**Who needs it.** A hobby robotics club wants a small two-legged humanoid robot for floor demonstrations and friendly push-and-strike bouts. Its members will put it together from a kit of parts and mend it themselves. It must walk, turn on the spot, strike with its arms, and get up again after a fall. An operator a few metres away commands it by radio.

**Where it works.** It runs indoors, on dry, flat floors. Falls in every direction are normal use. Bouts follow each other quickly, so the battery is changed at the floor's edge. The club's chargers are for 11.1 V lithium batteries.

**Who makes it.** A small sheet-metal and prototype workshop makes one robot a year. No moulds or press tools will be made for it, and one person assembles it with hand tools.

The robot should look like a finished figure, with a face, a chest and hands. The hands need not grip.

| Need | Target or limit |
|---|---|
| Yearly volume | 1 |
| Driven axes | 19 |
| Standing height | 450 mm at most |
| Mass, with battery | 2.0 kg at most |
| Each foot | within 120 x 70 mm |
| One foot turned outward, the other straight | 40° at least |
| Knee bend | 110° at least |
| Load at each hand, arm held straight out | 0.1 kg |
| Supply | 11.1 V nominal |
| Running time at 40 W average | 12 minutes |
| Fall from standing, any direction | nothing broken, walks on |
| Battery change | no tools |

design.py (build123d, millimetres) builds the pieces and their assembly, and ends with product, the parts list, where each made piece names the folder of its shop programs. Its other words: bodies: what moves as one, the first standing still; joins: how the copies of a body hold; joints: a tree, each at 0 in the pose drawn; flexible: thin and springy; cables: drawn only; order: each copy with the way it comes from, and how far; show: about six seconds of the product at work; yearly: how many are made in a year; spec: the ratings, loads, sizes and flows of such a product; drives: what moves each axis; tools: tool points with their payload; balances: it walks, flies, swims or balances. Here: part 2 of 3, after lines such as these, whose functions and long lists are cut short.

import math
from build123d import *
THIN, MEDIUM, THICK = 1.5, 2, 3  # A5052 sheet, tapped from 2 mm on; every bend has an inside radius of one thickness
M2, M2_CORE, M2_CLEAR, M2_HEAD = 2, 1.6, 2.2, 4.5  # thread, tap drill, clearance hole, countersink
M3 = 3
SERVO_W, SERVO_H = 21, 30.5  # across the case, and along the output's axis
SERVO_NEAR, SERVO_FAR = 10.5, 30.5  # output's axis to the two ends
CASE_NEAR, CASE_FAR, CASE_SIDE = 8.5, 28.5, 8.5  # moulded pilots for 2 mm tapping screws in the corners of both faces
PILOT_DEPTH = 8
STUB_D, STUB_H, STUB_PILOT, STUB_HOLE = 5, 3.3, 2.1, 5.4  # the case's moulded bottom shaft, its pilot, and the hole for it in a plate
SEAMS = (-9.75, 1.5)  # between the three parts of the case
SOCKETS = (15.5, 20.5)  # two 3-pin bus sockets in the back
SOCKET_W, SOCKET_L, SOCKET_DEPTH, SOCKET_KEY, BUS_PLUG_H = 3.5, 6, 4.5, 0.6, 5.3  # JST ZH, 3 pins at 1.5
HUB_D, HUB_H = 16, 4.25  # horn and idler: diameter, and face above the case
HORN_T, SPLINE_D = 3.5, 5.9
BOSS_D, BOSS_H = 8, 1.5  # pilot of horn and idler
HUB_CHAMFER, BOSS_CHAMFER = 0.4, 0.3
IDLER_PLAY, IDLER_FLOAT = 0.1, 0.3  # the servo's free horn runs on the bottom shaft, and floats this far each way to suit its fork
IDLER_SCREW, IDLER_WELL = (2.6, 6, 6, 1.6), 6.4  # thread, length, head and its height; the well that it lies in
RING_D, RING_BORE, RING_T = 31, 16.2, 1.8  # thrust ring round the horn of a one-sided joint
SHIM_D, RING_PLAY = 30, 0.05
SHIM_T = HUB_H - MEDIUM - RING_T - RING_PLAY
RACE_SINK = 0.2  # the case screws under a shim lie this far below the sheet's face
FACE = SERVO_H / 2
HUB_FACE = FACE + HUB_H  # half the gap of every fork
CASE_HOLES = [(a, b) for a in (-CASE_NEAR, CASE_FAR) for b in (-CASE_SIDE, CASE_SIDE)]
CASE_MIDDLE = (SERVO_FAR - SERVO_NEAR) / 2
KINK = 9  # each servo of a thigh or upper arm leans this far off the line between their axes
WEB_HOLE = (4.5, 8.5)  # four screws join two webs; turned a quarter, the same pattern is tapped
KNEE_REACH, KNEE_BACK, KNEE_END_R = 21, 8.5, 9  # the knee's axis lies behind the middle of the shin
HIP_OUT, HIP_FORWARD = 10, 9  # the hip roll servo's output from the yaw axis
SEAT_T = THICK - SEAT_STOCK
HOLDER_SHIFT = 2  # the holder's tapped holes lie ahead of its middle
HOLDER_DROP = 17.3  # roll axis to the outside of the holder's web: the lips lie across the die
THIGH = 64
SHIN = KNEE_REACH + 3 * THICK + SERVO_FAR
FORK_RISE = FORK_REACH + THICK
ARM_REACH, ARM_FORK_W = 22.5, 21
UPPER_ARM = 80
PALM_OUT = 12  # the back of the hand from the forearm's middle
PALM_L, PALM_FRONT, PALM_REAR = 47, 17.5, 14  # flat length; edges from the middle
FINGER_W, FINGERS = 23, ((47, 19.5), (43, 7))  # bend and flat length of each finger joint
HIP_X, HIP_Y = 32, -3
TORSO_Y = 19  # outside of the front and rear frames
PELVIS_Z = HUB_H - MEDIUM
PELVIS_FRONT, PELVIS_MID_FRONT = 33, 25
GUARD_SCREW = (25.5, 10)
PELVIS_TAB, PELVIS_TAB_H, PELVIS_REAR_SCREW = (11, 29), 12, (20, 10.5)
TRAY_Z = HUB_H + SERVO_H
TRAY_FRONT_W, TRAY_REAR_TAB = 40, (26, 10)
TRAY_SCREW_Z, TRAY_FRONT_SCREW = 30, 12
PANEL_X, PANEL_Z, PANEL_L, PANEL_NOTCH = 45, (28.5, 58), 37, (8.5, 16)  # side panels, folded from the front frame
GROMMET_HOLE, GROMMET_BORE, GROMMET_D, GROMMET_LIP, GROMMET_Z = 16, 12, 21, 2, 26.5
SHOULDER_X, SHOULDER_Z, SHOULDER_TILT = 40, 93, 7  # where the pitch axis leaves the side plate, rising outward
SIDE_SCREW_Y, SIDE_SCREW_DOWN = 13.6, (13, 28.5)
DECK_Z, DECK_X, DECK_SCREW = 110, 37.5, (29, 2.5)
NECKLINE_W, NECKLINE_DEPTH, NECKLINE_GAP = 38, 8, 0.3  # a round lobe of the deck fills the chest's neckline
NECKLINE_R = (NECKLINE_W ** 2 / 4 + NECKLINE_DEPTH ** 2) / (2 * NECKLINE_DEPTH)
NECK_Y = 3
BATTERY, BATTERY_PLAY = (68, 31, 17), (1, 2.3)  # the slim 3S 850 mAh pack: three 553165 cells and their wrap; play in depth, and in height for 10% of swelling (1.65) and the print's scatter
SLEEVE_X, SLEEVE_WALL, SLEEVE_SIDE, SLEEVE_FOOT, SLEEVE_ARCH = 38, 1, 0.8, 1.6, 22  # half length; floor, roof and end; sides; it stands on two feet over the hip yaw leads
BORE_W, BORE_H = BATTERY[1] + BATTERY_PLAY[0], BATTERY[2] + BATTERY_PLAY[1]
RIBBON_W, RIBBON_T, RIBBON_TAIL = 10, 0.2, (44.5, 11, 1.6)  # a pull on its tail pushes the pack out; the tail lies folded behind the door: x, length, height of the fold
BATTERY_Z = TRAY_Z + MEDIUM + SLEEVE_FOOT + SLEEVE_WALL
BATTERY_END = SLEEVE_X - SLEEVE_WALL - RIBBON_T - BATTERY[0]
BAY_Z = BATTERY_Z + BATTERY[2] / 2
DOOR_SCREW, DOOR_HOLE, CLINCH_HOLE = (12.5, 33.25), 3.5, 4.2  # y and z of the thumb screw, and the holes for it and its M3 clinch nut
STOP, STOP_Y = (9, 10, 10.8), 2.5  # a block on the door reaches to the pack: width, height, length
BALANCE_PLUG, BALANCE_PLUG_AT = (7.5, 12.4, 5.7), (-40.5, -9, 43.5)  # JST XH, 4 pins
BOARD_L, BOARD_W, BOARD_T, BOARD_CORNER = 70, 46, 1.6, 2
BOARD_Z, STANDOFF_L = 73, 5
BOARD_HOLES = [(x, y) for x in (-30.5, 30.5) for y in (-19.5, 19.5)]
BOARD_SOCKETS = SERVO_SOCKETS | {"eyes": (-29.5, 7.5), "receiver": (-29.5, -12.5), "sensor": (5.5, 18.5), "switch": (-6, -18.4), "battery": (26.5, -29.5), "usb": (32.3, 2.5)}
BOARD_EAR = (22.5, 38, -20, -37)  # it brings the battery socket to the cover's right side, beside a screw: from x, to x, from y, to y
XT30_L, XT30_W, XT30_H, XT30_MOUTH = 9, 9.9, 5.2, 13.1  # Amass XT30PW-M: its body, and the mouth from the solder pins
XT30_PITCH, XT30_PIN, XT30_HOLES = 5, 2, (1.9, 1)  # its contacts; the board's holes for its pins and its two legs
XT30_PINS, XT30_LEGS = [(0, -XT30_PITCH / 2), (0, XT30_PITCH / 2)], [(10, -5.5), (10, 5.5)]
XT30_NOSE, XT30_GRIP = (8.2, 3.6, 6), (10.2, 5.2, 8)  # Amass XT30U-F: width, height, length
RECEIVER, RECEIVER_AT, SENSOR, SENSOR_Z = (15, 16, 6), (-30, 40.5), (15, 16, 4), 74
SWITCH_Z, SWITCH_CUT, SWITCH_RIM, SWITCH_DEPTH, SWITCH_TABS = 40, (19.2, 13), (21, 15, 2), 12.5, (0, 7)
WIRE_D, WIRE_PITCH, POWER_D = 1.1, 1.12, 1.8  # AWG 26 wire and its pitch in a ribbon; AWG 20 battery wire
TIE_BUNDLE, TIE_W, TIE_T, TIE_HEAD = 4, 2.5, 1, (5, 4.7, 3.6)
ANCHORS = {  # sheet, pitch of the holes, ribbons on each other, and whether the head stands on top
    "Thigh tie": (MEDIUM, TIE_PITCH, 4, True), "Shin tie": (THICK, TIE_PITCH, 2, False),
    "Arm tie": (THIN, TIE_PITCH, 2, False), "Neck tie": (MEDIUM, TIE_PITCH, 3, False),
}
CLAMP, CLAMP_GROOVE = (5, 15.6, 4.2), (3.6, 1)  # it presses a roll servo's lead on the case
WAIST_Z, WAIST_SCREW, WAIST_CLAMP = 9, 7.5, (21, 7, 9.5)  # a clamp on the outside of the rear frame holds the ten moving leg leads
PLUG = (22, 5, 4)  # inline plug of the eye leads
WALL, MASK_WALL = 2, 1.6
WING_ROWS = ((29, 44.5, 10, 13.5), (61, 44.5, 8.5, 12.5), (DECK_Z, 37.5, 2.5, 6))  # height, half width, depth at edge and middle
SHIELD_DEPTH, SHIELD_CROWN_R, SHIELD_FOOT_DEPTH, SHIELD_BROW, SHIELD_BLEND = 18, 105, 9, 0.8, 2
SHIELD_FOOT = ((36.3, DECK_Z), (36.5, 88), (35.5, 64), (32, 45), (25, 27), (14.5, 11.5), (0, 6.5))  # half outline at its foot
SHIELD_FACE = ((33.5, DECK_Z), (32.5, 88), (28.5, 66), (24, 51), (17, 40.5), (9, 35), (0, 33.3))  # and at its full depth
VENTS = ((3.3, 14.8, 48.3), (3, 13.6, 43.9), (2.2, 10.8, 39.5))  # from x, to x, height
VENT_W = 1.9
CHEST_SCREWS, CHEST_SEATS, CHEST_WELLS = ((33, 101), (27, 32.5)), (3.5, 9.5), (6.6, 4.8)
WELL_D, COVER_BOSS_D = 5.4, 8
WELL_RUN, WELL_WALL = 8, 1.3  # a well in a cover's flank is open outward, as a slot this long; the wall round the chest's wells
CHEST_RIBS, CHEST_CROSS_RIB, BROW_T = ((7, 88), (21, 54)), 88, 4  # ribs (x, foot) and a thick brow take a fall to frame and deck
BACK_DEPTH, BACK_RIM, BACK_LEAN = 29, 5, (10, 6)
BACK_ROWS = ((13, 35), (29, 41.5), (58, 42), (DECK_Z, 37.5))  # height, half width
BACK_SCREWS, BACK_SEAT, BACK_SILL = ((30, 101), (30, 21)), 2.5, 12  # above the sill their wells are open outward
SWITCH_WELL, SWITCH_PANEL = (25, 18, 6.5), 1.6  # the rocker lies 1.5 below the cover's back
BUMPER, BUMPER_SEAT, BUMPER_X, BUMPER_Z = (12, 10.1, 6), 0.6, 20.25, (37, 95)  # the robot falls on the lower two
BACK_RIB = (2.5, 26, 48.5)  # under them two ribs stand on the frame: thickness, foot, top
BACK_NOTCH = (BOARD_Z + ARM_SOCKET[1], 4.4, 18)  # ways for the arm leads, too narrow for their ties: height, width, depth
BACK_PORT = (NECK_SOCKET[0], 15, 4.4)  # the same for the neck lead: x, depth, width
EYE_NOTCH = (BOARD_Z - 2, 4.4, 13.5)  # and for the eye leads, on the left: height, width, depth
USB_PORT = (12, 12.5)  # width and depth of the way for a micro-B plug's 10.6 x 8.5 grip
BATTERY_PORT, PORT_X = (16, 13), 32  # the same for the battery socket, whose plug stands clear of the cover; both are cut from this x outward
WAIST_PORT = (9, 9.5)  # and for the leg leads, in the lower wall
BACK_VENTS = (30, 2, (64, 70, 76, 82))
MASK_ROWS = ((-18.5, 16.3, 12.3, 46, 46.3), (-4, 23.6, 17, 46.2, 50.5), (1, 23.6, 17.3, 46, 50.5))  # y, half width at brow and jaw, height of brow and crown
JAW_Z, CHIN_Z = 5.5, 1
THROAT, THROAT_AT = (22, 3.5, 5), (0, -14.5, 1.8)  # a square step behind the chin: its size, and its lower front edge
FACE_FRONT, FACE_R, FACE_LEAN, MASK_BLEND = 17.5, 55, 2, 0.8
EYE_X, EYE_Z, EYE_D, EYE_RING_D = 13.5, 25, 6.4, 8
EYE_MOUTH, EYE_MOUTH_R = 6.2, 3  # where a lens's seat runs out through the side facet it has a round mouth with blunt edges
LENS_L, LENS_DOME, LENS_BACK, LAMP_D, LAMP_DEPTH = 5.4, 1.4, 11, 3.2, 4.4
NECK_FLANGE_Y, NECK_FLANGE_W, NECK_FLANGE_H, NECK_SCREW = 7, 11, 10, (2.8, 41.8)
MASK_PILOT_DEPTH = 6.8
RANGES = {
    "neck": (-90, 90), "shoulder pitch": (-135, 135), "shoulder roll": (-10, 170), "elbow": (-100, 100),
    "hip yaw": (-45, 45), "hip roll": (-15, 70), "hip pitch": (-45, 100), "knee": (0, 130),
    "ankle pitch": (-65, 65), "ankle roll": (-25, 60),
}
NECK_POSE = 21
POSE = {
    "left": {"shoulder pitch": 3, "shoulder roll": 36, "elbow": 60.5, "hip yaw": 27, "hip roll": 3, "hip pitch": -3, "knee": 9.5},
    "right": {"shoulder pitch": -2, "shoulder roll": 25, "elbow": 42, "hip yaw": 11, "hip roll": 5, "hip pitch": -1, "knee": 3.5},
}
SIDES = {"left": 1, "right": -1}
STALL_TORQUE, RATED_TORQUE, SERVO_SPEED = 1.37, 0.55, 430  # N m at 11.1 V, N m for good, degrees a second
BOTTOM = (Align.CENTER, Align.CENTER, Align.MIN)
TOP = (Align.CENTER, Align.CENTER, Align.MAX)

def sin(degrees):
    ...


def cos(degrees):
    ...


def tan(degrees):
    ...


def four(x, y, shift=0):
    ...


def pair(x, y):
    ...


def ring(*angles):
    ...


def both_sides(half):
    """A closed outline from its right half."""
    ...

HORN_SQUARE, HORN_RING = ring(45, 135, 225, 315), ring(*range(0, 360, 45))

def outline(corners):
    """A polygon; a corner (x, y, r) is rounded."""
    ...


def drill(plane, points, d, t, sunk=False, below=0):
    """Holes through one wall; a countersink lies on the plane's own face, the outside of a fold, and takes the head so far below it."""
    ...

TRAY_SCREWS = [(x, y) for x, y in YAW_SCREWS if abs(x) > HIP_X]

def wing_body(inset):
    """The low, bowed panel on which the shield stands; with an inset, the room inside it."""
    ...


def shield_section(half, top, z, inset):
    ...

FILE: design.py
def shield_body(inset):
    """The raised shield, whose flank runs out into a tongue."""
    foot_top = DECK_Z - SHIELD_BROW / 2
    foot = shield_section(SHIELD_FOOT, foot_top, SHIELD_FOOT_DEPTH - inset * 0.8, inset)
    face = shield_section(SHIELD_FACE, DECK_Z - SHIELD_BROW, SHIELD_DEPTH + 0.3 - inset * 0.8, inset)
    root = shield_section(SHIELD_FOOT, DECK_Z - 0.1, 1 if not inset else -0.5, inset)
    crown = Solid.make_cylinder(SHIELD_CROWN_R - inset, 2 * DECK_Z, Plane((0, -10, SHIELD_DEPTH - SHIELD_CROWN_R), z_dir=(0, 1, 0)))
    return Solid.make_loft([root, foot, face], ruled=True) & crown


def outward_slots(screws, width):
    """A slot from each screw of a cover toward its side."""
    with BuildSketch() as slots:
        with Locations(*[p for x, y in screws for p in pair(x + WELL_RUN / 2, y)]):
            SlotCenterToCenter(WELL_RUN, width)
    return slots.sketch


def make_chest_shield():
    screws = [p for x, z in CHEST_SCREWS for p in pair(x, z)]
    low, upper = WING_ROWS[0][0], CHEST_SCREWS[0]
    mouths = Pos(0, 0, CHEST_SEATS[0]) * outward_slots([upper], CHEST_WELLS[0])
    with BuildPart() as skin:
        add(shield_body(0))
        fillet(skin.faces().filter_by(GeomType.CYLINDER)[0].edges(), SHIELD_BLEND)
        extrude(mouths, amount=SHIELD_DEPTH, mode=Mode.SUBTRACT)  # the upper wells open through the flank onto the wings
        add(wing_body(0))
        with Locations((0, low, SHIELD_FOOT_DEPTH - 0.5)):  # the tongue hangs free in front of the pelvis
            Box(100, 40, 20, align=(Align.CENTER, Align.MAX, Align.MAX), mode=Mode.SUBTRACT)
    with BuildPart() as bosses:
        for x, foot in CHEST_RIBS:
            with Locations(*pair(x, (foot + DECK_Z) / 2)):
                Box(WALL, DECK_Z - foot, SHIELD_DEPTH, align=BOTTOM)
        with Locations((0, CHEST_CROSS_RIB)):
            Box(2 * CHEST_RIBS[-1][0], WALL, SHIELD_DEPTH, align=BOTTOM)
        with Locations((0, DECK_Z)):
            Box(2 * DECK_X, 2 * BROW_T, SHIELD_DEPTH, align=BOTTOM)
        for screw, well in zip(CHEST_SCREWS, CHEST_WELLS):
            with Locations(*pair(*screw)):
                Cylinder(well / 2 + WELL_WALL, SHIELD_DEPTH, align=BOTTOM)
        with BuildSketch():  # the upper bosses run into flank and brow
            r = CHEST_WELLS[0] / 2 + WELL_WALL
            with Locations(*pair(upper[0] + WELL_RUN / 2, upper[1] + WELL_RUN / 2)):
                RectangleRounded(WELL_RUN + 2 * r, WELL_RUN + 2 * r, r)
        extrude(amount=SHIELD_DEPTH)
    with BuildPart() as room:
        add(wing_body(WALL))
        add(shield_body(WALL))
        add(bosses.part, mode=Mode.SUBTRACT)
    with BuildPart() as chest:
        add(skin.part)
        add(room.part, mode=Mode.SUBTRACT)
        with Locations(*screws):
            Cylinder(M2_CLEAR / 2 + 0.1, SHIELD_DEPTH, align=BOTTOM, mode=Mode.SUBTRACT)
        for screw, seat, well in zip(CHEST_SCREWS, CHEST_SEATS, CHEST_WELLS):
            with Locations(*[(*p, seat) for p in pair(*screw)]):
                Cylinder(well / 2, SHIELD_DEPTH, align=BOTTOM, mode=Mode.SUBTRACT)
        with Locations(Location((0, DECK_Z - MEDIUM - NECKLINE_GAP, NECKLINE_DEPTH - NECKLINE_R), (-90, 0, 0))):
            Cylinder(NECKLINE_R + NECKLINE_GAP, BROW_T, align=BOTTOM, mode=Mode.SUBTRACT)
        with BuildSketch(Plane.XY.offset(SHIELD_FOOT_DEPTH)):
            for start, end, height in VENTS:
                with Locations(*pair((start + end) / 2, height)):
                    SlotOverall(end - start, VENT_W)
        extrude(amount=SHIELD_DEPTH, mode=Mode.SUBTRACT)
    return chest.part


def back_body(inset):
    sections = []
    for z, lean in ((-1 if inset else 0, 0), (BACK_RIM, 0), (BACK_DEPTH - inset, 1)):
        half = [(w - 1.1 * inset - lean * BACK_LEAN[0], y + (inset + lean * BACK_LEAN[1]) * (1, 0, 0, -1)[k]) for k, (y, w) in enumerate(BACK_ROWS)]
        corners = [(x, y, 4 - inset) if y != BACK_ROWS[2][0] else (x, y) for x, y in both_sides(half)]
        sections.append(Pos(0, 0, z) * outline(corners).face().outer_wire())
    return Solid.make_loft(sections, ruled=True)


def make_back_cover():
    """It guards the board, carries the main switch in a well, and takes a fall on its bumpers and ribs"""
    screws, bumpers = [p for x, z in BACK_SCREWS for p in pair(x, z)], [p for z in BUMPER_Z for p in pair(BUMPER_X, z)]
    skin, hollow = back_body(0), back_body(WALL)
    bosses, mouths = outward_slots(BACK_SCREWS, COVER_BOSS_D), Pos(0, 0, BACK_SILL) * outward_slots(BACK_SCREWS, WELL_D)
    with BuildPart() as room:
        add(hollow)
        extrude(bosses, amount=BACK_DEPTH, mode=Mode.SUBTRACT)
        with Locations(*pair(BUMPER_X, sum(BACK_RIB[1:]) / 2)):
            Box(BACK_RIB[0], BACK_RIB[2] - BACK_RIB[1], BACK_DEPTH, align=BOTTOM, mode=Mode.SUBTRACT)
        with Locations((0, SWITCH_Z, BACK_DEPTH)):
            Box(SWITCH_WELL[0] + 2 * WALL, SWITCH_WELL[1] + 2 * WALL, SWITCH_WELL[2] + SWITCH_PANEL, align=TOP, mode=Mode.SUBTRACT)
        with Locations(*[(x, y, BACK_DEPTH) for x, y in bumpers]):
            Cylinder(BUMPER[0] / 2 + 1.5, 2 * WALL + BUMPER_SEAT, align=TOP, mode=Mode.SUBTRACT)
    with BuildPart() as cover:
        add(skin)
        add(room.part, mode=Mode.SUBTRACT)
        with Locations(*screws):
            Cylinder(M2_CLEAR / 2 + 0.1, BACK_SEAT, align=BOTTOM, mode=Mode.SUBTRACT)
        with Locations(*[(x, y, BACK_SEAT) for x, y in screws]):
            Cylinder(WELL_D / 2, BACK_DEPTH, align=BOTTOM, mode=Mode.SUBTRACT)
        extrude(mouths, amount=BACK_DEPTH, mode=Mode.SUBTRACT)
        with Locations(*[(x, y, BACK_DEPTH) for x, y in bumpers]):
            Cylinder(BUMPER[0] / 2 + 0.2, BUMPER_SEAT, align=TOP, mode=Mode.SUBTRACT)
        with BuildSketch(Plane.XY.offset(BACK_DEPTH)):
            with Locations((0, SWITCH_Z)):
                RectangleRounded(*SWITCH_WELL[:2], 2)
        extrude(amount=-SWITCH_WELL[2], mode=Mode.SUBTRACT)
        with BuildSketch(Plane.XY.offset(BACK_DEPTH)):
            with Locations((0, SWITCH_Z)):
                Rectangle(*SWITCH_CUT)
            with Locations(*[(0, y) for y in BACK_VENTS[2]]):
                SlotOverall(*BACK_VENTS[:2])
        extrude(amount=-SWITCH_WELL[2] - SWITCH_PANEL, mode=Mode.SUBTRACT)
        with BuildSketch(Plane.YZ):
            with Locations((BACK_NOTCH[0], 0)):
                RectangleRounded(BACK_NOTCH[1], 2 * BACK_NOTCH[2], 2)
        extrude(amount=PANEL_X, both=True, mode=Mode.SUBTRACT)
        with BuildSketch(Plane.YZ):
            with Locations((EYE_NOTCH[0], 0)):
                RectangleRounded(EYE_NOTCH[1], 2 * EYE_NOTCH[2], 2)
        extrude(amount=-PANEL_X, mode=Mode.SUBTRACT)
        with BuildSketch(Plane.YZ.offset(PORT_X)):
            for name, (width, depth) in (("usb", USB_PORT), ("battery", BATTERY_PORT)):
                with Locations((BOARD_Z + BOARD_SOCKETS[name][1], 0)):
                    RectangleRounded(width, 2 * depth, 2)
        extrude(amount=PANEL_X, mode=Mode.SUBTRACT)
        with BuildSketch(Plane.XZ.offset(-WAIST_Z)):
            RectangleRounded(WAIST_PORT[0], 2 * WAIST_PORT[1], 1)
        extrude(amount=WAIST_Z - GROMMET_Z, mode=Mode.SUBTRACT)
        with BuildSketch(Plane.XZ.offset(-DECK_Z)):
            with Locations((BACK_PORT[0], 0)):
                SlotOverall(2 * BACK_PORT[1], BACK_PORT[2], rotation=90)
        extrude(amount=8, mode=Mode.SUBTRACT)
    return cover.part


def mask_body(inset):
    """A keystone with a pointed chin and a domed crown, bowed across the face."""
    sections = []
    for k, (y, brow, jaw, brow_z, crown_z) in enumerate(MASK_ROWS):
        y, brow, jaw = y + (1 if inset and k == 2 else 0), brow - inset * 1.1, jaw - inset * 1.1
        arc = Edge.make_three_point_arc((brow, y, brow_z - inset), (0, y, crown_z - inset), (-brow, y, brow_z - inset))
        chin = [(-brow, y, brow_z - inset), (-jaw, y, JAW_Z + inset * 0.7), (0, y, CHIN_Z + inset), (jaw, y, JAW_Z + inset * 0.7), (brow, y, brow_z - inset)]
        sections.append(Wire([arc, *Wire.make_polygon(chin, close=False).edges()]))
    bow = Solid.make_cylinder(FACE_R - inset, 80, Plane((0, FACE_R - FACE_FRONT - 10 * tan(FACE_LEAN), -10), z_dir=(0, sin(FACE_LEAN), cos(FACE_LEAN))))
    return Solid.make_loft(sections, ruled=True) & bow


def make_mask():
    body, hollow = mask_body(0), mask_body(MASK_WALL)
    with BuildPart() as skin:
        add(body)
        fillet([e for e in skin.edges() if e.center().Y < MASK_ROWS[1][0] - 0.1], MASK_BLEND)
    eyes = [Location((x, -LENS_BACK, EYE_Z), (90, 0, 0)) for x in (-EYE_X, EYE_X)]
    with BuildPart() as room:
        add(hollow)
        with Locations(*eyes):  # seats of the lenses
            Cylinder(EYE_D / 2 + 1.3, 10, align=BOTTOM, mode=Mode.SUBTRACT)
        with Locations((0, -NECK_FLANGE_Y, NECK_SCREW[1] - 3)):  # block for the bracket's screws
            Box(NECK_FLANGE_W, 20, 12, align=(Align.CENTER, Align.MAX, Align.MIN), mode=Mode.SUBTRACT)
    with BuildPart() as mask:
        add(skin.part)
        add(room.part, mode=Mode.SUBTRACT)
        with Locations(THROAT_AT):
            Box(*THROAT, align=(Align.CENTER, Align.MIN, Align.MIN))
        with Locations((0, -SERVO_NEAR - 0.4, 0)):  # the servo stands in the open throat
            Box(SERVO_W + 0.8, 20, 12, align=(Align.CENTER, Align.MIN, Align.MIN), mode=Mode.SUBTRACT)
        with Locations(*eyes):
            Cylinder(EYE_D / 2 + 0.1, 10, align=BOTTOM, mode=Mode.SUBTRACT)
            Cylinder(2.1, 8, align=TOP, mode=Mode.SUBTRACT)  # way for the lamp
        for s in (1, -1):  # the seats' mouths in the side facets
            with BuildSketch(Plane.YZ.offset(s * EYE_X)):
                with Locations((-LENS_BACK, EYE_Z)):
                    RectangleRounded(2 * LENS_L, EYE_MOUTH, EYE_MOUTH_R, align=(Align.MAX, Align.CENTER))
            extrude(amount=s * EYE_D, mode=Mode.SUBTRACT)
        with Locations(*[eye * Pos(0, 0, 2.6) for eye in eyes]):
            Cone(EYE_D / 2, EYE_RING_D / 2 + 0.6, 4, align=BOTTOM, mode=Mode.SUBTRACT)
        with Locations(*[Location((x, -NECK_FLANGE_Y, z), (90, 0, 0)) for x, z in pair(*NECK_SCREW)]):
            Cylinder(M2_CORE / 2, MASK_PILOT_DEPTH, align=BOTTOM, mode=Mode.SUBTRACT)  # pilots for two tapping screws
    return mask.part


# ================================================================ turned pieces and the board
def make_eye_lens():
    r = EYE_D / 2
    with BuildPart() as lens:
        with BuildSketch(Plane.XZ):
            with BuildLine():
                Polyline((0, LENS_L), (0, LAMP_DEPTH), (LAMP_D / 2, LAMP_DEPTH), (LAMP_D / 2, 0), (r, 0), (r, LENS_L - LENS_DOME))
                TangentArc((0, LENS_L), (r, LENS_L - LENS_DOME), tangent=(1, 0))
            make_face()
        revolve(axis=Axis.Z)
    return lens.part


def make_thrust_ring():
    with BuildPart() as washer:
        with BuildSketch():
            Circle(RING_D / 2)
            Circle(RING_BORE / 2, mode=Mode.SUBTRACT)
        extrude(amount=RING_T)
    return washer.part


def board_outline():
    x, y, r, (ear_in, ear_out, ear_top, ear_foot) = BOARD_L / 2, BOARD_W / 2, BOARD_CORNER, BOARD_EAR
    return outline([(-x, -y, r), (ear_in, -y, r / 2), (ear_in, ear_foot, r), (ear_out, ear_foot, r / 2), (ear_out, ear_top, r), (x, ear_top + ear_out - x, r), (x, y, r), (-x, y, r)])


def make_controller_board():
    with BuildPart() as board:
        with BuildSketch():
            add(board_outline())
            with Locations(*BOARD_HOLES):
                Circle(M2_CLEAR / 2, mode=Mode.SUBTRACT)
            for points, d in zip((XT30_PINS, XT30_LEGS), XT30_HOLES):
                with Locations(BOARD_SOCKETS["battery"]), Locations(*points):
                    Circle(d / 2, mode=Mode.SUBTRACT)
        extrude(amount=BOARD_T)
    return board.part


# ================================================================ bought parts
def keyed(grip):
    """The outline of a bus socket, or with some grip that of its plug: two cut corners let it in one way only."""
    x, y = SOCKET_W / 2 + grip, SOCKET_L / 2 + grip
    return outline([(-x, -y), (x - SOCKET_KEY, -y), (x, SOCKET_KEY - y), (x, y - SOCKET_KEY), (x - SOCKET_KEY, y), (-x, y)])


def make_ring_shim():
    with BuildPart() as shim:
        with BuildSketch():
            Circle(SHIM_D / 2)
            Circle(RING_BORE / 2, mode=Mode.SUBTRACT)
        extrude(amount=SHIM_T)
    return shim.part


def make_pull_ribbon():
    """Its first 20 are glued to the sleeve's rear wall; it runs round the far end of the pack and back to the door."""
    (door, tail, fold_h), y, far = RIBBON_TAIL, BORE_W / 2, SLEEVE_X - SLEEVE_WALL
    back, r = fold_h - door, fold_h / 2
    with BuildPart() as ribbon:
        with BuildSketch():
            with BuildLine():
                FilletPolyline((1 - SLEEVE_X, y - RIBBON_T / 2), (far - RIBBON_T / 2, y - RIBBON_T / 2), (far - RIBBON_T / 2, RIBBON_T / 2 - y),
                               (-door, RIBBON_T / 2 - y), (-door, tail - y), radius=r)
                ThreePointArc((-door, tail - y), (r - door, tail + r - y), (back, tail - y))
                Line((back, tail - y), (back, fold_h - y))
                offset(amount=RIBBON_T / 2, side=Side.BOTH)
            make_face()
        extrude(amount=RIBBON_W / 2, both=True)
    return ribbon.part


def xt30_section(size, key):
    """Across YZ, about the contacts; the two cut corners at the minus contact let the plug in one way only."""
    y, z = size[0] / 2, size[1] / 2
    return Plane.YZ * Pos(0, XT30_H / 2) * outline([(key - y, -z), (y, -z, 0.4), (y, z, 0.4), (key - y, z), (-y, z - key), (-y, key - z)])


def make_battery_socket():
    """XT30PW-M. It lies on the board, with its origin between the two solder pins and its mouth toward +x."""
    contacts, floor = [Location((0, y, XT30_H / 2), (0, 90, 0)) for y in (-XT30_PITCH / 2, XT30_PITCH / 2)], XT30_MOUTH - XT30_NOSE[2] - 0.3
    with BuildPart() as socket:
        with Locations((XT30_MOUTH, 0)):
            Box(XT30_L, XT30_W, XT30_H, align=(Align.MAX, Align.CENTER, Align.MIN))
        extrude(Pos(floor, 0) * xt30_section([v + 0.2 for v in XT30_NOSE[:2]], 1.2), amount=XT30_L, dir=(1, 0, 0), mode=Mode.SUBTRACT)
        chamfer(socket.faces().sort_by(Axis.X)[-1].inner_wires()[0].edges(), 0.25)
        with Locations(*contacts):
            Cylinder(XT30_PIN / 2, XT30_MOUTH - 1, align=BOTTOM)
        with Locations(*[(x, y, -BOARD_T - 1) for x, y in XT30_PINS]):
            Cylinder(XT30_HOLES[0] / 2 - 0.05, XT30_H / 2 + BOARD_T + 1, align=BOTTOM)
        with Locations(*[(x, y, XT30_H / 2) for x, y in XT30_PINS]):
            Box(XT30_PIN + 0.2, XT30_PIN + 0.2, XT30_PIN + 0.2)
        with Locations(*[(x, y, -BOARD_T - 1) for x, y in XT30_LEGS]):
            Cylinder(XT30_HOLES[1] / 2 - 0.05, BOARD_T + 1, align=BOTTOM)
        with Locations(*XT30_LEGS):
            Box(2, 1.4, XT30_H / 2, align=BOTTOM)
    return socket.part


def make_battery_plug():
    """XT30U-F, on the pack's own lead; it lies as its socket does."""
    with BuildPart() as plug:
        extrude(Pos(XT30_MOUTH, 0) * xt30_section(XT30_NOSE, 1.2), amount=XT30_NOSE[2], dir=(-1, 0, 0))
        chamfer(plug.faces().sort_by(Axis.X)[0].edges(), 0.25)
        extrude(Pos(XT30_MOUTH, 0) * xt30_section(XT30_GRIP, 1.5), amount=XT30_GRIP[2], dir=(1, 0, 0))
        with Locations(*[Location((0, y, XT30_H / 2), (0, 90, 0)) for y in (-XT30_PITCH / 2, XT30_PITCH / 2)]):
            Cylinder(XT30_PIN / 2 - 0.015, XT30_MOUTH, align=BOTTOM, mode=Mode.SUBTRACT)
    return plug.part


def make_bus_plug():
    with BuildPart() as plug:
        extrude(keyed(0.015), amount=BUS_PLUG_H, dir=(0, 0, 1))
        chamfer(plug.edges().group_by(Axis.Z)[0], 0.25)
        with Locations(*[(0, 1.5 * k, BUS_PLUG_H) for k in (-1, 0, 1)]):
            Box(1.5, 1.2, 3, align=TOP, mode=Mode.SUBTRACT)
    return plug.part


# A servo's origin is the middle of its case on the output's axis; the horn is at +z, the far end at +x.
def make_servo_case():
    with BuildSketch() as section:
        with Locations((CASE_MIDDLE, 0)):
            RectangleRounded(SERVO_NEAR + SERVO_FAR, SERVO_W, 1.5)
    with BuildSketch() as seam:
        add(section.sketch)
        offset(amount=-0.2, mode=Mode.SUBTRACT)
    with BuildPart() as case:
        extrude(section.sketch, amount=FACE, both=True)
        chamfer(case.edges().group_by(Axis.Z)[0] + case.edges().group_by(Axis.Z)[-1], 0.4)
        for z in SEAMS:
            extrude(Pos(0, 0, z) * seam.sketch, amount=0.3, mode=Mode.SUBTRACT)
        with Locations((19, 0, FACE)):  # label recess
            Box(13, 17, 0.15, align=TOP, mode=Mode.SUBTRACT)
        with Locations((0, 0, FACE)):
            Cylinder(SPLINE_D / 2 + 0.05, 4, align=TOP, mode=Mode.SUBTRACT)
        with Locations((0, 0, -FACE - STUB_H)):
            Cylinder(STUB_D / 2, STUB_H, align=BOTTOM)
            chamfer(case.edges().group_by(Axis.Z)[0], BOSS_CHAMFER)
            Cylinder(STUB_PILOT / 2, PILOT_DEPTH, align=BOTTOM, mode=Mode.SUBTRACT)
        for a in SOCKETS:
            extrude(Pos(a, 0, -FACE) * keyed(0), amount=SOCKET_DEPTH, dir=(0, 0, 1), mode=Mode.SUBTRACT)
        with Locations(*[(a, b, z) for a, b in CASE_HOLES for z in (-FACE, FACE - PILOT_DEPTH)]):
            Cylinder(M2_CORE / 2, PILOT_DEPTH, align=BOTTOM, mode=Mode.SUBTRACT)
    return case.part


def make_servo_horn():
    """The splined output with its horn."""
    top, under = HUB_FACE + BOSS_H, HUB_FACE - HORN_T
    with BuildPart() as horn:
        with BuildSketch(Plane.XZ):
            Polygon((0, FACE - 3.95), (SPLINE_D / 2, FACE - 3.95), (SPLINE_D / 2, under), (HUB_D / 2, under), (HUB_D / 2, HUB_FACE - HUB_CHAMFER), (HUB_D / 2 - HUB_CHAMFER, HUB_FACE),
                    (BOSS_D / 2, HUB_FACE), (BOSS_D / 2, top - BOSS_CHAMFER), (BOSS_D / 2 - BOSS_CHAMFER, top), (M3 / 2, top), (M3 / 2, top - 7), (0, top - 7), align=None)
        revolve(axis=Axis.Z)
        drill(Plane.XY.offset(under), HORN_RING, M2, HORN_T)
    return horn.part


def make_idler_hub():
    """The servo's free horn; z counts from the back of the case. The hole in the mouth of the cheek's slot stays open, for a pin to clock it by."""
    top, bore, floor = HUB_H + BOSS_H, (STUB_D + IDLER_PLAY) / 2, STUB_H - IDLER_FLOAT
    with BuildPart() as hub:
        with BuildSketch(Plane.XZ):
            Polygon((bore, IDLER_FLOAT), (HUB_D / 2, IDLER_FLOAT), (HUB_D / 2, HUB_H - HUB_CHAMFER), (HUB_D / 2 - HUB_CHAMFER, HUB_H), (BOSS_D / 2, HUB_H),
                    (BOSS_D / 2, top - BOSS_CHAMFER), (BOSS_D / 2 - BOSS_CHAMFER, top), (IDLER_WELL / 2, top), (IDLER_WELL / 2, floor), (bore, floor), align=None)
        revolve(axis=Axis.Z)
        drill(Plane.XY, HORN_RING, M2_CORE, HUB_H)
    return hub.part


def pan_screw(d, length):
    """ISO 7045."""
    head, high = {2: (4, 1.6), 3: (5.6, 2.4)}[d]
    with BuildPart() as screw:
        with BuildSketch(Plane.XZ):
            Polygon((0, -length), (0.38 * d, -length), (d / 2, 0.12 * d - length), (d / 2, 0), (head / 2, 0), (head / 2, 0.45 * high), (0.3 * head, high), (0, high), align=None)
        revolve(axis=Axis.Z)
        with BuildSketch(Plane.XY.offset(high)):
            Rectangle(0.52 * head, 0.12 * head)
            Rectangle(0.12 * head, 0.52 * head)
        extrude(amount=-0.55 * high, mode=Mode.SUBTRACT)
    return screw.part


def tapping_screw(length, d=M2, head=3.8, high=1.65):
    """Pan head; a head of negative height is countersunk."""
    top = max(high, 0)
    crown = [(d / 2, 0), (head / 2, 0), (head / 2, 0.58 * high), (0.34 * head, high)] if top else [(d / 2, high), (head / 2, 0)]
    with BuildPart() as screw:
        with BuildSketch(Plane.XZ):
            Polygon((0, -length), (0.1 * d, -length), (d / 2, 0.8 * d - length), *crown, (0, top), align=None)
        revolve(axis=Axis.Z)
        with BuildSketch(Plane.XY.offset(top)):
            Rectangle(d, 0.22 * d)
            Rectangle(0.22 * d, d)
        extrude(amount=-0.9, mode=Mode.SUBTRACT)
    return screw.part


def sunk_screw(length):
    """ISO 10642, M2."""
    with BuildPart() as screw:
        with BuildSketch(Plane.XZ):
            Polygon((0, -length), (0.8, -length), (M2 / 2, 0.2 - length), (M2 / 2, (M2 - M2_HEAD) / 2), (M2_HEAD / 2, 0), (0, 0), align=None)
        revolve(axis=Axis.Z)
        with BuildSketch():
            RegularPolygon(0.65, 6, major_radius=False)
        extrude(amount=-0.8, mode=Mode.SUBTRACT)
    return screw.part

def make_idler_screw():
    d, length, head, high = IDLER_SCREW
    return tapping_screw(length, d, head, high)


def make_thumb_screw():
    """M3 x 6, with a low knurled head of 12 x 2.5."""
    with BuildPart() as screw:
        Cylinder(6, 2.5, align=BOTTOM)
        chamfer(screw.edges(), 0.3)
        with PolarLocations(6, 34):
            Box(0.6, 0.6, 2.5, rotation=(0, 0, 45), align=BOTTOM, mode=Mode.SUBTRACT)
        Cylinder(M3 / 2, 6, align=TOP)
        chamfer(screw.faces().sort_by(Axis.Z)[0].edges(), 0.3)
    return screw.part


def make_clinch_nut():
    """M3, steel."""
    with BuildPart() as nut:
        Cylinder(3.15, 1.5, align=BOTTOM)
        Cylinder(CLINCH_HOLE / 2, 0.9, align=TOP)
        Cylinder(M3 / 2, 6, mode=Mode.SUBTRACT)
    return nut.part


def make_bumper():
    """Self-adhesive rubber foot."""
    with BuildPart() as bumper:
        Cone(BUMPER[1] / 2, BUMPER[0] / 2, BUMPER[2], align=TOP)
    return bumper.part


def make_grommet():
    """The sheet's outer face lies on z = 0."""
    with BuildPart() as grommet:
        with Locations((0, 0, GROMMET_LIP / 2), (0, 0, -MEDIUM - GROMMET_LIP / 2)):
            Cylinder(GROMMET_D / 2, GROMMET_LIP)
        fillet(grommet.edges(), 0.4 * GROMMET_LIP)
        Cylinder(GROMMET_HOLE / 2, MEDIUM, align=TOP)
        with Locations((0, 0, GROMMET_LIP)):
            Cylinder(GROMMET_BORE / 2, MEDIUM + 2 * GROMMET_LIP, align=TOP, mode=Mode.SUBTRACT)
        fillet(grommet.edges().filter_by(GeomType.CIRCLE).filter_by(lambda e: abs(e.radius - GROMMET_BORE / 2) < 0.01), 0.2 * GROMMET_LIP)
    return grommet.part


def make_standoff():
    with BuildPart() as standoff:
        with BuildSketch():
            RegularPolygon(2, 6, major_radius=False, rotation=30)
            Circle(M2 / 2, mode=Mode.SUBTRACT)
        extrude(amount=STANDOFF_L)
    return standoff.part


def block(size, r):
    with BuildPart() as part:
        Box(*size, align=BOTTOM)
        fillet(part.edges().filter_by(Axis.X), r)
    return part.part


def tie_head():
    """It stands on XY; the tail is cut flush."""
    with BuildPart() as head:
        Box(*TIE_HEAD, align=BOTTOM)
        fillet(head.edges().filter_by(Axis.Z), TIE_HEAD[0] / 5)
        fillet(head.faces().sort_by(Axis.Z)[-1].edges(), TIE_T / 3)
        with Locations((0, 0, TIE_HEAD[2])):
            Box(TIE_T * 2, TIE_W + 0.6, TIE_HEAD[2] / 2, align=TOP, mode=Mode.SUBTRACT)
            Box(TIE_T, TIE_W, TIE_HEAD[2] / 2, align=TOP)
    return head.part


def make_cable_tie():
    """Drawn round leads that run along y."""
    head, r = tie_head(), TIE_BUNDLE / 2
    with BuildPart() as tie:
        with BuildSketch(Plane.XZ):
            Circle(r + TIE_T)
            Circle(r, mode=Mode.SUBTRACT)
        extrude(amount=TIE_W / 2, both=True)
        add(Pos(0, 0, r + 0.1) * head)
    return tie.part


def anchored_tie(name):
    """Drawn through a bracket, whose face is XY, and round the ribbons that run along y on it."""
    (t, pitch, layers, on_top), head = ANCHORS[name], tie_head()
    high = layers * WIRE_PITCH
    with BuildPart() as tie:
        with BuildSketch(Plane.XZ):
            with Locations((0, (high - t) / 2)):
                RectangleRounded(pitch + TIE_T, high + t + 2 * TIE_T, 0.5 + TIE_T)
                RectangleRounded(pitch - TIE_T, high + t, 0.5, mode=Mode.SUBTRACT)
        extrude(amount=TIE_W / 2, both=True)
        add((Pos(0, 0, high + 0.1) if on_top else Pos(pitch / 2, 0, TIE_HEAD[0] / 2 + 0.1) * Rot(0, 90, 0)) * head)
    return tie.part


def make_eye_lamp():
    """LED, 3 mm."""
    with BuildPart() as lamp:
        Cylinder(1.9, 1, align=BOTTOM)
        Cylinder(1.5, 5.3, align=BOTTOM)
        fillet(lamp.edges().group_by(Axis.Z)[-1], 1.4)
        with Locations(*pair(1.27, 0)):
            Box(0.5, 0.5, 4, align=TOP)
    return lamp.part


def make_switch_housing():
    """Rocker switch 21 x 15 for a 19.2 x 13 cut-out; the rim's underside is z = 0."""
    end = SWITCH_CUT[0] / 2 - 0.2
    with BuildPart() as housing:
        Box(*SWITCH_RIM, align=BOTTOM)
        fillet(housing.edges().filter_by(Axis.Z), 1)
        Box(SWITCH_CUT[0] - 0.3, SWITCH_CUT[1] - 0.3, SWITCH_DEPTH, align=TOP)
        with BuildSketch(Plane.XZ):  # snap wedges
            Polygon((end, -SWITCH_PANEL + 0.3), (end + 0.75, -2.9), (end, -8), align=None)
            mirror(about=Plane.YZ)
        extrude(amount=2.9, both=True)
        with Locations((0, 0, -4.6)):
            Box(SWITCH_CUT[0] - 2.3, SWITCH_CUT[1] - 1.7, 10, align=BOTTOM, mode=Mode.SUBTRACT)
        with Locations(Location((0, 0, 1), (90, 0, 0))):
            Cylinder(0.65, SWITCH_CUT[1] - 0.8, mode=Mode.SUBTRACT)
        with Locations(*[(x, 0, -SWITCH_DEPTH) for x in SWITCH_TABS]):
            Box(0.8, 4.8, 7.5, align=TOP)
    return housing.part


def make_switch_rocker():
    r = SWITCH_CUT[0] / 2 - 1.3
    with BuildPart() as rocker:
        with BuildSketch(Plane.XZ):
            with Locations(Pos(0, 1) * Rot(0, 0, 10)):
                Circle(r)
                Polygon((0, 1.3), (r, 1.3 + r * tan(10)), (r, -2), (-r, -2), (-r, 1.3 + r * tan(10)), align=None, mode=Mode.INTERSECT)
        extrude(amount=SWITCH_CUT[1] / 2 - 1, both=True)
        with Locations(Location((0, 0, 1), (90, 0, 0))):
            Cylinder(0.6, SWITCH_CUT[1] - 0.9)
    return rocker.part


# ================================================================ where each copy goes, its body, and its step of the assembly
FAR_SOCKET = ("hip yaw", "shoulder pitch")  # the other servos take their lead in the near one
X, Y, Z = Vector(1, 0, 0), Vector(0, 1, 0), Vector(0, 0, 1)
places, bodies, joints, drives, joins, tools, order, servos, frames = {}, {"torso": []}, [], [], [], [], [], {}, {}


def at(frame, origin, z=Z, x=None, y=None):
    """A place in a frame, by its z and its x or y."""
    x = Vector(y).cross(Vector(z)) if y is not None else x if x is not None else X
    return frame * Plane(origin, x_dir=x, z_dir=z).location


def spot(frame, point=(0, 0, 0)):
    return [round(v, 4) for v in (frame * Pos(*point)).position]


def way(frame, direction=Z):
    return [round(v, 6) for v in (frame * Pos(*direction)).position - frame.position]


def put(piece, body, place):
    places.setdefault(piece, []).append(place)
    bodies.setdefault(body, []).append(name := f"{piece}-{len(places[piece])}")
    return name


def step(steps, names, direction, travel):
    steps.append({"put": names, "from": direction, "travel": travel} if steps else {"put": names})


def fit(steps, piece, body, place, direction=Z, travel=20):
    """Puts one copy, which comes from that direction of its own."""
    step(steps, [name := put(piece, body, place)], way(place, direction), travel)
    return name


def screw(steps, piece, body, face, points=((0, 0),), travel=12):
    """Screws whose heads bear on the XY plane of face."""
    step(steps, names := [put(piece, body, face * Pos(*p)) for p in points], way(face), travel)
    return names


def group(name):
    order.append({"group": name, "steps": (steps := [])})
    return steps


def joint(name, side, on, moves, frame, axis, value):
    low, high = RANGES[name]
    joints.append({"name": f"{side} {name}".strip(), "type": "hinge", "on": on, "moves": moves, "at": spot(frame), "axis": way(frame, axis), "range": [low - value, high - value]})
    if name in ("hip yaw", "hip roll", "hip pitch", "shoulder pitch", "elbow"):  # the hand rests at the hip, so the arm is lifted first
        joints[-1]["after"] = {f"{side} shoulder roll": 90 - POSE[side]["shoulder roll"]}
    if name == "hip roll":  # a leg swings inward only while the other swings out
        other = "right" if side == "left" else "left"
        joints[-1]["after"] |= {f"{other} shoulder roll": 90 - POSE[other]["shoulder roll"], f"{other} hip roll": 20}
    frames[moves] = frame


def servo(steps, name, case_body, horn_body, place, toward, direction, travel=40):
    """Puts a servo, with its horn turned toward the fork that it will carry; the horn goes on its spline so that the joint's range is centred in the servo's 270 degrees."""
    turned = Plane(place.position, x_dir=toward, z_dir=way(place)).location
    unit = [put("Servo case", case_body, place), put("Servo horn", horn_body, turned)]
    step(steps, unit, way(place, direction), travel)
    drives.append({"joint": name, "by": unit, "rated": RATED_TORQUE, "peak": STALL_TORQUE, "speed": SERVO_SPEED, "brake": False})
    servos[name] = (place, turned, case_body, horn_body)


def case_screws(steps, name, piece, faces, holes, t):
    place, _, body, _ = servos[name]
    for face in faces:
        screw(steps, piece, body, at(place, (0, 0, face * (FACE + t)), face * Z), [(a, face * b) for a, b in holes])


def socket_of(name):
    return SOCKETS[name.endswith(FAR_SOCKET)]


def hubs(steps, name, idler=True):
    """The bus plug, the horn's centre screw, and the free horn on the bottom shaft."""
    place, turned, case_body, horn_body = servos[name]
    case = next(drive["by"][0] for drive in drives if drive["joint"] == name)
    joins.append([fit(steps, "Bus plug", case_body, at(place, (socket_of(name), 0, SOCKET_DEPTH - FACE), -Z), travel=8), case, "press"])  # held by its contacts and a friction lock
    screw(steps, "Horn screw", horn_body, turned * Pos(0, 0, HUB_FACE + BOSS_H))
    if idler:
        fit(steps, "Idler hub", horn_body, at(turned, (0, 0, -FACE), -Z))
        screw(steps, "Idler screw", case_body, at(place, (0, 0, -FACE - STUB_H), -Z), travel=16)


def clamp_lead(steps, name, up):
    """The clamp of a roll servo's lead takes the spare hole on the side that lies up."""
    place, _, body, _ = servos[name]
    fit(steps, "Lead clamp", body, clamp := at(place, (CASE_FAR, 0, -FACE), -Z, y=up * Y))
    screw(steps, "Tapping screw", body, clamp * Pos(0, CASE_SIDE, CLAMP[2]))


def cheek_screws(steps, name, t, on_horn=(-90, 0, 90)):
    _, turned, _, body = servos[name]
    screw(steps, f"Screw M2x{t + 3}", body, turned * Pos(0, 0, HUB_FACE + t), ring(*on_horn))
    screw(steps, f"Tapping screw 2x{t + 3}", body, at(turned, (0, 0, -HUB_FACE - t), -Z), ring(-90, 90))


def web_screws(steps, name, t):
    _, turned, _, body = servos[name]
    screw(steps, "Screw M2x6" if t == THICK else "Screw M2x5", body, turned * Pos(0, 0, HUB_FACE + t), HORN_SQUARE)


def leg_frames(top, side):
    s, pose = SIDES[side], POSE[side]
    yaw = top * Pos(s * HIP_X, HIP_Y, 0) * Rot(0, 0, s * pose["hip yaw"])
    hip = yaw * Pos(s * HIP_OUT, -HIP_FORWARD, -FORK_RISE) * Rot(0, -s * pose["hip roll"], 0)
    thigh = hip * Pos(-s * CASE_MIDDLE, -HOLDER_SHIFT, -HOLDER_DROP - FORK_RISE) * Rot(-pose["hip pitch"], 0, 0)
    shin = thigh * Pos(0, 0, -THIGH) * Rot(pose["knee"], 0, 0)
    ankle = shin * Pos(0, -KNEE_BACK, -SHIN) * Rot(pose["hip pitch"] - pose["knee"], 0, 0)
    return yaw, hip, thigh, shin, ankle, ankle * Pos(0, 0, -2 * FORK_RISE) * Rot(0, s * pose["hip roll"], 0)


torso = frames["torso"] = Pos(0, 0, HOLDER_DROP + THIN - min(leg_frames(Location(), side)[-1].position.Z for side in SIDES))
front_frame, rear_frame = at(torso, (0, -TORSO_Y, 0), Y, y=Z), at(torso, (0, TORSO_Y, 0), -Y, y=Z)
chest, back = at(torso, (0, -TORSO_Y, 0), -Y, y=Z), at(torso, (0, TORSO_Y, 0), Y, y=Z)
board = back * Pos(0, BOARD_Z, STANDOFF_L)
switch = back * Pos(0, SWITCH_Z, BACK_DEPTH - SWITCH_WELL[2]) * Rot(0, 0, 180)
battery_socket, balance_plug = board * Pos(*BOARD_SOCKETS["battery"], BOARD_T), at(torso, BALANCE_PLUG_AT, X, -Z)
plug = torso * Pos(40, 26.5, 109.5) * Rot(0, 35, 0)


def build_leg(side):
    """Foot, ankle, shin, thigh and hip are built aside, then slid into each other's forks."""
    s, pose = SIDES[side], POSE[side]
    yaw, hip, thigh, shin, ankle, foot = leg_frames(torso, side)
    n = lambda word: f"{side} {word}"
    joint("hip yaw", side, "torso", n("hip fork"), yaw, s * Z, pose["hip yaw"])
    joint("hip roll", side, n("hip fork"), n("hip"), hip, -s * Y, pose["hip roll"])
    joint("hip pitch", side, n("hip"), n("thigh"), thigh, -X, pose["hip pitch"])
    joint("knee", side, n("thigh"), n("shin"), shin, X, pose["knee"])
    joint("ankle pitch", side, n("shin"), n("ankle"), ankle, -X, pose["knee"] - pose["hip pitch"])
    joint("ankle roll", side, n("ankle"), n("foot"), foot, s * Y, pose["hip roll"])

    steps, base = group(n("foot")), foot * Pos(s * CASE_MIDDLE, 0, -HOLDER_DROP)
    fit(steps, "Roll holder", n("foot"), base)
    servo(steps, n("ankle roll"), n("foot"), n("ankle"), at(foot, (0, 0, 0), -Y, s * X), way(ankle), s * Y)
    case_screws(steps, n("ankle roll"), "Countersunk tapping screw", (1, -1), [(a, b) for a, b in CASE_HOLES if s * b < 0], SEAT_T)
    hubs(steps, n("ankle roll"))
    clamp_lead(steps, n("ankle roll"), s)
    fit(steps, "Sole", n("foot"), base * Pos(0, 0, -THIN), -Z)
    screw(steps, "Countersunk screw M2x4", n("foot"), at(base, (0, 0, -THIN), -Z), four(*WEB_HOLE, HOLDER_SHIFT))

    steps, web = group(n("ankle")), ankle * Pos(0, 0, -FORK_RISE)
    fit(steps, "Ankle fork", n("ankle"), at(web, (0, 0, 0), -Z, Y))
    fit(steps, "Pitch fork", n("ankle"), web)
    screw(steps, "Screw M2x6", n("ankle"), web * Pos(0, 0, THICK), four(*WEB_HOLE))

    steps, web = group(n("shin")), shin * Pos(0, -KNEE_BACK, -KNEE_REACH - THICK)
    fit(steps, "Shin holder", n("shin"), at(web, (0, 0, 0), -Z))
    servo(steps, n("ankle pitch"), n("shin"), n("ankle"), at(shin, (0, -KNEE_BACK, -SHIN), s * X, Z), way(ankle, -Z), -X)
    case_screws(steps, n("ankle pitch"), "Countersunk tapping screw", (1, -1), CASE_HOLES[2:], SEAT_T)
    hubs(steps, n("ankle pitch"))
    fit(steps, "Knee fork", n("shin"), web)
    screw(steps, "Screw M2x6", n("shin"), web * Pos(0, 0, THICK), four(*WEB_HOLE))

    steps = group(n("thigh"))
    plates = [at(thigh, (e * (FACE + MEDIUM), 0, -THIGH / 2), -e * X, y=-Y) for e in (s, -s)]
    fit(steps, "Thigh plate", n("thigh"), plates[0])
    servo(steps, n("hip pitch"), n("thigh"), n("hip"), at(thigh, (0, 0, 0), s * X, (0, -sin(KINK), -cos(KINK))), way(hip), -Z)
    servo(steps, n("knee"), n("thigh"), n("shin"), at(thigh, (0, 0, -THIGH), s * X, (0, -sin(KINK), cos(KINK))), way(shin, -Z), -Z)
    for name in (n("hip pitch"), n("knee")):
        case_screws(steps, name, "Countersunk tapping screw", (1,), CASE_HOLES, MEDIUM)
    fit(steps, "Thigh plate", n("thigh"), plates[1], -Z)
    for name in (n("hip pitch"), n("knee")):
        case_screws(steps, name, "Countersunk tapping screw", (-1,), CASE_HOLES, MEDIUM)
        hubs(steps, name)

    steps, base, slot = group(n("hip")), hip * Pos(-s * CASE_MIDDLE, 0, -HOLDER_DROP), way(yaw, (-s * cos(45), 0, sin(45)))
    fit(steps, "Roll holder", n("hip"), base)
    servo(steps, n("hip roll"), n("hip"), n("hip fork"), at(hip, (0, 0, 0), -Y, -s * X), slot, -s * Y)
    case_screws(steps, n("hip roll"), "Countersunk tapping screw", (1, -1), [(a, b) for a, b in CASE_HOLES if s * b > 0], SEAT_T)
    hubs(steps, n("hip roll"))
    clamp_lead(steps, n("hip roll"), -s)
    fit(steps, "Pitch fork", n("hip"), web := at(base, (0, -HOLDER_SHIFT, 0), -Z))
    screw(steps, "Screw M2x6", n("hip"), web * Pos(0, 0, THICK), four(*WEB_HOLE))

    steps = group(n("leg"))
    step(steps, ["@" + n("foot")], None, 0)
    for link, name, direction in (("ankle", "ankle roll", way(ankle)), ("shin", "ankle pitch", way(ankle)), ("thigh", "knee", way(shin)), ("hip", "hip pitch", way(hip))):
        step(steps, ["@" + n(link)], direction, 40)
        cheek_screws(steps, n(name), THICK)
    return [-v for v in slot]


def build_arm(side):
    s, pose = SIDES[side], POSE[side]
    n = lambda word: f"{side} {word}"
    seat = torso * Pos(s * SHOULDER_X, 0, SHOULDER_Z) * Rot(0, -s * SHOULDER_TILT, 0)
    shoulder = seat * Rot(-pose["shoulder pitch"], 0, 0)
    upper = shoulder * Pos(s * (HUB_H + ARM_REACH), 0, 0) * Rot(0, s * (SHOULDER_TILT - pose["shoulder roll"]), 0)
    forearm = upper * Pos(0, 0, -UPPER_ARM) * Rot(0, s * pose["elbow"], 0)
    joint("shoulder pitch", side, "torso", n("shoulder"), shoulder, -X, pose["shoulder pitch"])
    joint("shoulder roll", side, n("shoulder"), n("upper arm"), upper, -s * Y, pose["shoulder roll"])
    joint("elbow", side, n("upper arm"), n("forearm"), forearm, s * Y, pose["elbow"])

    steps = group(n("side"))
    fit(steps, "Side plate", "torso", at(seat, (0, 0, 0), -s * X, y=Z))
    servo(steps, n("shoulder pitch"), "torso", n("shoulder"), at(seat, (-s * (MEDIUM + FACE), 0, 0), s * X, -Z), way(shoulder, Y), -Z)
    case_screws(steps, n("shoulder pitch"), "Countersunk tapping screw", (1,), CASE_HOLES, MEDIUM - RACE_SINK)
    hubs(steps, n("shoulder pitch"), idler=False)

    steps = group(n("forearm"))
    fit(steps, "Arm fork", n("forearm"), web := at(forearm, (0, 0, -ARM_REACH - MEDIUM), Z, Y))
    hand = at(forearm, (s * PALM_OUT, 0, -ARM_REACH - 3 * MEDIUM), -s * X, -Z)
    tools.append({"on": fit(steps, f"{side.title()} hand", n("forearm"), hand, X), "at": spot(hand, (PALM_L + 16, PALM_FRONT - FINGER_W / 2, 22)), "payload_kg": 0.1})
    screw(steps, "Screw M2x4", n("forearm"), web * Pos(0, 0, MEDIUM), HORN_SQUARE)

    steps = group(n("arm"))
    plates = [at(upper, (0, e * FACE, -UPPER_ARM / 2), e * Y, y=s * X) for e in (-1, 1)]
    fit(steps, "Arm plate", n("upper arm"), plates[0])
    servo(steps, n("shoulder roll"), n("upper arm"), n("shoulder"), at(upper, (0, 0, 0), -Y, (s * sin(KINK), 0, -cos(KINK))), way(shoulder, -s * X), -Z)
    servo(steps, n("elbow"), n("upper arm"), n("forearm"), at(upper, (0, 0, -UPPER_ARM), -Y, (s * sin(KINK), 0, cos(KINK))), way(forearm, -Z), -Z)
    for name in (n("shoulder roll"), n("elbow")):
        case_screws(steps, name, "Tapping screw", (1,), CASE_HOLES[2:], THIN)
    fit(steps, "Arm back plate", n("upper arm"), plates[1])
    for name in (n("shoulder roll"), n("elbow")):
        case_screws(steps, name, "Tapping screw", (-1,), CASE_HOLES, THIN)
        hubs(steps, name)
    step(steps, ["@" + n("forearm")], way(forearm, -Z), 30)
    cheek_screws(steps, n("elbow"), MEDIUM, (-90, 90))
    return seat


def build_head():
    head = torso * Pos(0, NECK_Y, DECK_Z) * Rot(0, 0, NECK_POSE)
    joint("neck", "", "torso", "head", head, Z, NECK_POSE)
    steps = group("mask")
    mask = fit(steps, "Mask", "head", head)
    for x in (-EYE_X, EYE_X):
        eye = at(head, (x, -LENS_BACK, EYE_Z), -Y, Z)
        lens = fit(steps, "Eye lens", "head", eye)
        joins.extend([[lens, mask, "glue"], [fit(steps, "Eye lamp", "head", eye * Pos(0, 0, -1), -Z), lens, "glue"]])
    steps = group("deck")
    servo(steps, "neck", "head", "torso", at(head, (0, 0, HUB_FACE), -Z, Y), way(torso, X), Z)
    hubs(steps, "neck", idler=False)
    fit(steps, "Deck", "torso", torso * Pos(0, 0, DECK_Z - MEDIUM), -Z)
    web_screws(steps, "neck", MEDIUM)
    fit(steps, "Neck bracket", "head", head * Pos(0, 0, HUB_H + SERVO_H))
    case_screws(steps, "neck", "Tapping screw", (-1,), CASE_HOLES, MEDIUM)
    step(steps, ["@mask"], way(head, -Y), 30)
    screw(steps, "Tapping screw", "head", at(head, (0, MEDIUM - NECK_FLANGE_Y, 0), Y, y=Z), pair(*NECK_SCREW))


def build_torso(leg_ways, seats):
    steps = group("board")
    controller = fit(steps, "Controller board", "torso", board)
    joins.append([fit(steps, "Battery socket", "torso", battery_socket), controller, "solder"])

    steps = group("rear frame")
    frame = fit(steps, "Rear frame", "torso", rear_frame)
    joins.append([fit(steps, "Grommet", "torso", back * Pos(0, GROMMET_Z, 0)), frame, "snap"])
    joins.append([fit(steps, "Lead guard", "torso", back), frame, "glue"])
    for x, y in BOARD_HOLES:
        fit(steps, "Standoff", "torso", back * Pos(x, BOARD_Z + y, 0))
        screw(steps, "Countersunk screw M2x4", "torso", at(back, (x, BOARD_Z + y, -MEDIUM), -Z))
    step(steps, ["@board"], way(board), 20)
    screw(steps, "Screw M2x4", "torso", board * Pos(0, 0, BOARD_T), BOARD_HOLES)
    for piece, place in (("Radio receiver", back * Pos(*RECEIVER_AT)), ("Gyro sensor", rear_frame * Pos(0, SENSOR_Z, MEDIUM))):
        joins.append([fit(steps, piece, "torso", place), frame, "glue"])  # double-sided tape

    steps = group("front frame")
    frame = fit(steps, "Front frame", "torso", front_frame)
    joins.append([fit(steps, "Clinch nut", "torso", at(torso, (MEDIUM - PANEL_X, *DOOR_SCREW), X, Y)), frame, "press"])

    steps = group("door")
    door = fit(steps, "Battery door", "torso", place := at(torso, (-PANEL_X - MEDIUM, 0, 0), X, y=Z))
    joins.append([fit(steps, "Door liner", "torso", place), door, "glue"])
    stop = fit(steps, "Battery stop", "torso", place := at(torso, (-PANEL_X, STOP_Y, BAY_Z), X, Y))
    joins.extend([[stop, door, "glue"], [fit(steps, "Battery cushion", "torso", place * Pos(0, 0, STOP[2])), stop, "glue"]])

    steps = group("sleeve")
    sleeve = fit(steps, "Battery sleeve", "torso", torso * Pos(0, 0, TRAY_Z + MEDIUM))
    joins.append([fit(steps, "Pull ribbon", "torso", torso * Pos(0, 0, BAY_Z), -X, 80), sleeve, "glue"])

    steps = group("back cover")
    cover = fit(steps, "Back cover", "torso", back)
    step(steps, unit := [put("Switch housing", "torso", switch), put("Switch rocker", "rocker", switch)], way(switch), 25)
    joins.append([unit[0], cover, "snap"])
    for x, y in [p for z in BUMPER_Z for p in pair(BUMPER_X, z)]:
        joins.append([fit(steps, "Bumper", "torso", at(back, (x, y, BACK_DEPTH - BUMPER_SEAT), -Z), -Z), cover, "glue"])
    joints.append({"name": "main switch", "type": "hinge", "on": "torso", "moves": "rocker", "at": spot(switch, (0, 0, 1)), "axis": way(switch, Y), "range": [0, 20], "holds_by": unit})

    steps = []
    fit(steps, "Pelvis", "torso", torso * Pos(0, 0, PELVIS_Z))
    for side, s in SIDES.items():
        name, body = f"{side} hip yaw", f"{side} hip fork"
        servo(steps, name, "torso", body, at(torso, (s * HIP_X, HIP_Y, HUB_FACE), -Z, -s * X), way(frames[body], X), -Z)
        case_screws(steps, name, "Countersunk tapping screw", (1,), CASE_HOLES, MEDIUM - RACE_SINK)
        hubs(steps, name, idler=False)
        fit(steps, "Ring shim", "torso", at(torso, (s * HIP_X, HIP_Y, PELVIS_Z), -Z))
        fit(steps, "Thrust ring", body, frames[body], -Z)
        fit(steps, f"{side.title()} hip fork", body, at(frames[body], (0, 0, 0), -Z, Y))
        web_screws(steps, name, THICK)
    fit(steps, "Battery tray", "torso", torso * Pos(0, 0, TRAY_Z))
    screw(steps, "Tapping screw", "torso", torso * Pos(0, 0, TRAY_Z + MEDIUM), TRAY_SCREWS)
    step(steps, ["@sleeve"], way(torso), 20)
    step(steps, ["@front frame"], way(torso), 60)
    screw(steps, "Screw M2x4", "torso", chest, pair(TRAY_FRONT_SCREW, TRAY_SCREW_Z))
    screw(steps, "Screw M2x4", "torso", chest * Pos(0, 0, PELVIS_FRONT - TORSO_Y), pair(*GUARD_SCREW))
    step(steps, ["@rear frame"], way(back), 30)
    screw(steps, "Screw M2x4", "torso", back, pair(*PELVIS_REAR_SCREW) + pair(TRAY_REAR_TAB[0], TRAY_SCREW_Z))
    for side, s in SIDES.items():
        step(steps, [f"@{side} side"], way(seats[side], s * X), 45)
        screw(steps, "Screw M2x4", "torso", at(seats[side], (0, 0, 0), s * X, y=Z), [p for down in SIDE_SCREW_DOWN for p in pair(SIDE_SCREW_Y, -down)])
    step(steps, ["@deck"], way(torso), 30)
    screw(steps, "Countersunk screw M2x4", "torso", torso * Pos(0, 0, DECK_Z), pair(*DECK_SCREW))
    for side, s in SIDES.items():
        body = f"{side} shoulder"
        web = at(frames[body], (s * (HUB_H - MEDIUM), 0, 0), s * X, Y)
        fit(steps, "Ring shim", "torso", at(seats[side], (0, 0, 0), s * X, Y))
        fit(steps, "Thrust ring", body, web * Pos(0, 0, -RING_T))
        fit(steps, "Arm fork", body, web)
        web_screws(steps, f"{side} shoulder pitch", MEDIUM)
    for side, s in SIDES.items():
        step(steps, [f"@{side} leg"], leg_ways[side], 40)
        cheek_screws(steps, f"{side} hip roll", THICK, range(-90, 91, 45))
    # The pack is changed with the right arm lifted; its balance plug, like that of the eyes, hangs in its leads.
    fit(steps, "Battery", "torso", torso * Pos(BATTERY_END + BATTERY[0] / 2, 0, BATTERY_Z), -X, 90)
    fit(steps, "Balance plug", "torso", balance_plug, -Z)
    step(steps, ["@door"], way(torso, -X), 25)
    screw(steps, "Thumb screw", "torso", at(torso, (-PANEL_X - MEDIUM, *DOOR_SCREW), -X, Y))
    for side, s in SIDES.items():
        step(steps, [f"@{side} arm"], way(frames[f"{side} shoulder"], s * X), 40)
        cheek_screws(steps, f"{side} shoulder roll", MEDIUM, (-90, 90))
    fit(steps, "Inline plug", "torso", plug * Pos(0, 0, -PLUG[2] / 2))
    order.extend(steps)


def close_torso():
    """When the leads are plugged and tied, those of the legs are clamped from behind and the covers go on; the pack is plugged in last."""
    fit(order, "Waist clamp", "torso", clamp := back * Pos(0, WAIST_Z, 0))
    screw(order, "Screw M2x12", "torso", clamp * Pos(0, 0, WAIST_CLAMP[2]), pair(WAIST_SCREW, 0), 20)
    fit(order, "Chest shield", "torso", chest, Z, 30)
    for piece, point, seat in zip(("Screw M2x6", "Screw M2x12"), CHEST_SCREWS, CHEST_SEATS):
        screw(order, piece, "torso", chest * Pos(0, 0, seat), pair(*point), 20)
    step(order, ["@back cover"], way(back), 30)
    screw(order, "Screw M2x5", "torso", back * Pos(0, 0, BACK_SEAT), [p for x, z in BACK_SCREWS for p in pair(x, z)], 25)
    joins.append([fit(order, "Battery plug", "torso", battery_socket, X, 12), "Battery socket-1", "press"])  # held by its sprung contacts


leg_ways = {side: build_leg(side) for side in SIDES}
seats = {side: build_arm(side) for side in SIDES}
build_head()
build_torso(leg_ways, seats)

# ================================================================ leads
BUS_COLOURS = ("#565862",) * 3
cables, routes = [], {name: [] for name in servos}


def station(body, place, point, heading=None, faces=None):
    """A point of a lead, with its heading and the way that its ribbon faces where those are set."""
    return body, Vector(spot(place, point)), *(v and Vector(way(place, v)) for v in (heading, faces))


def via(body, *points, s=1, heading=None, faces=None):
    return [station(body, frames[body], *(v and Vector(s * v.X, v.Y, v.Z) for v in (Vector(p), heading, faces))) for p in points]


def course(stations, period=360):
    """Fills in the stations: a lead heads from one neighbour to the next, and twists evenly between those that say how it faces."""
    path, fixed = [], 0
    for k, (body, point, heading, faces) in enumerate(stations):
        heading = (heading or (point - stations[k - 1][1]).normalized() + (stations[k + 1][1] - point).normalized()).normalized()
        last, normal = path[-1][2:] if path else (heading, faces)
        normal = (normal - (last + heading) * (heading.dot(normal) / (1 + heading.dot(last)))).normalized()
        path.append([body, point, heading, normal])
        if faces:
            twist = (math.degrees(math.atan2(heading.dot(normal.cross(faces)), normal.dot(faces))) + period / 2) % period - period / 2
            for i in range(fixed + 1, k + 1):
                path[i][3] = path[i][3].rotate(Axis((0, 0, 0), path[i][2]), twist * (i - fixed) / (k - fixed))
            fixed = k
    return path


def lead(colours, *stations, d=WIRE_D, pitch=WIRE_PITCH):
    """A ribbon of one wire for each colour."""
    path = course(stations, 180)
    for k, colour in enumerate(colours):
        off = (k - (len(colours) - 1) / 2) * pitch
        through = [[body, [round(v, 2) for v in point + heading.cross(faces) * off], [round(v, 3) for v in heading]] for body, point, heading, faces in path]
        cables.append({"d": d, "finish": f"{colour} plastic", "through": through})
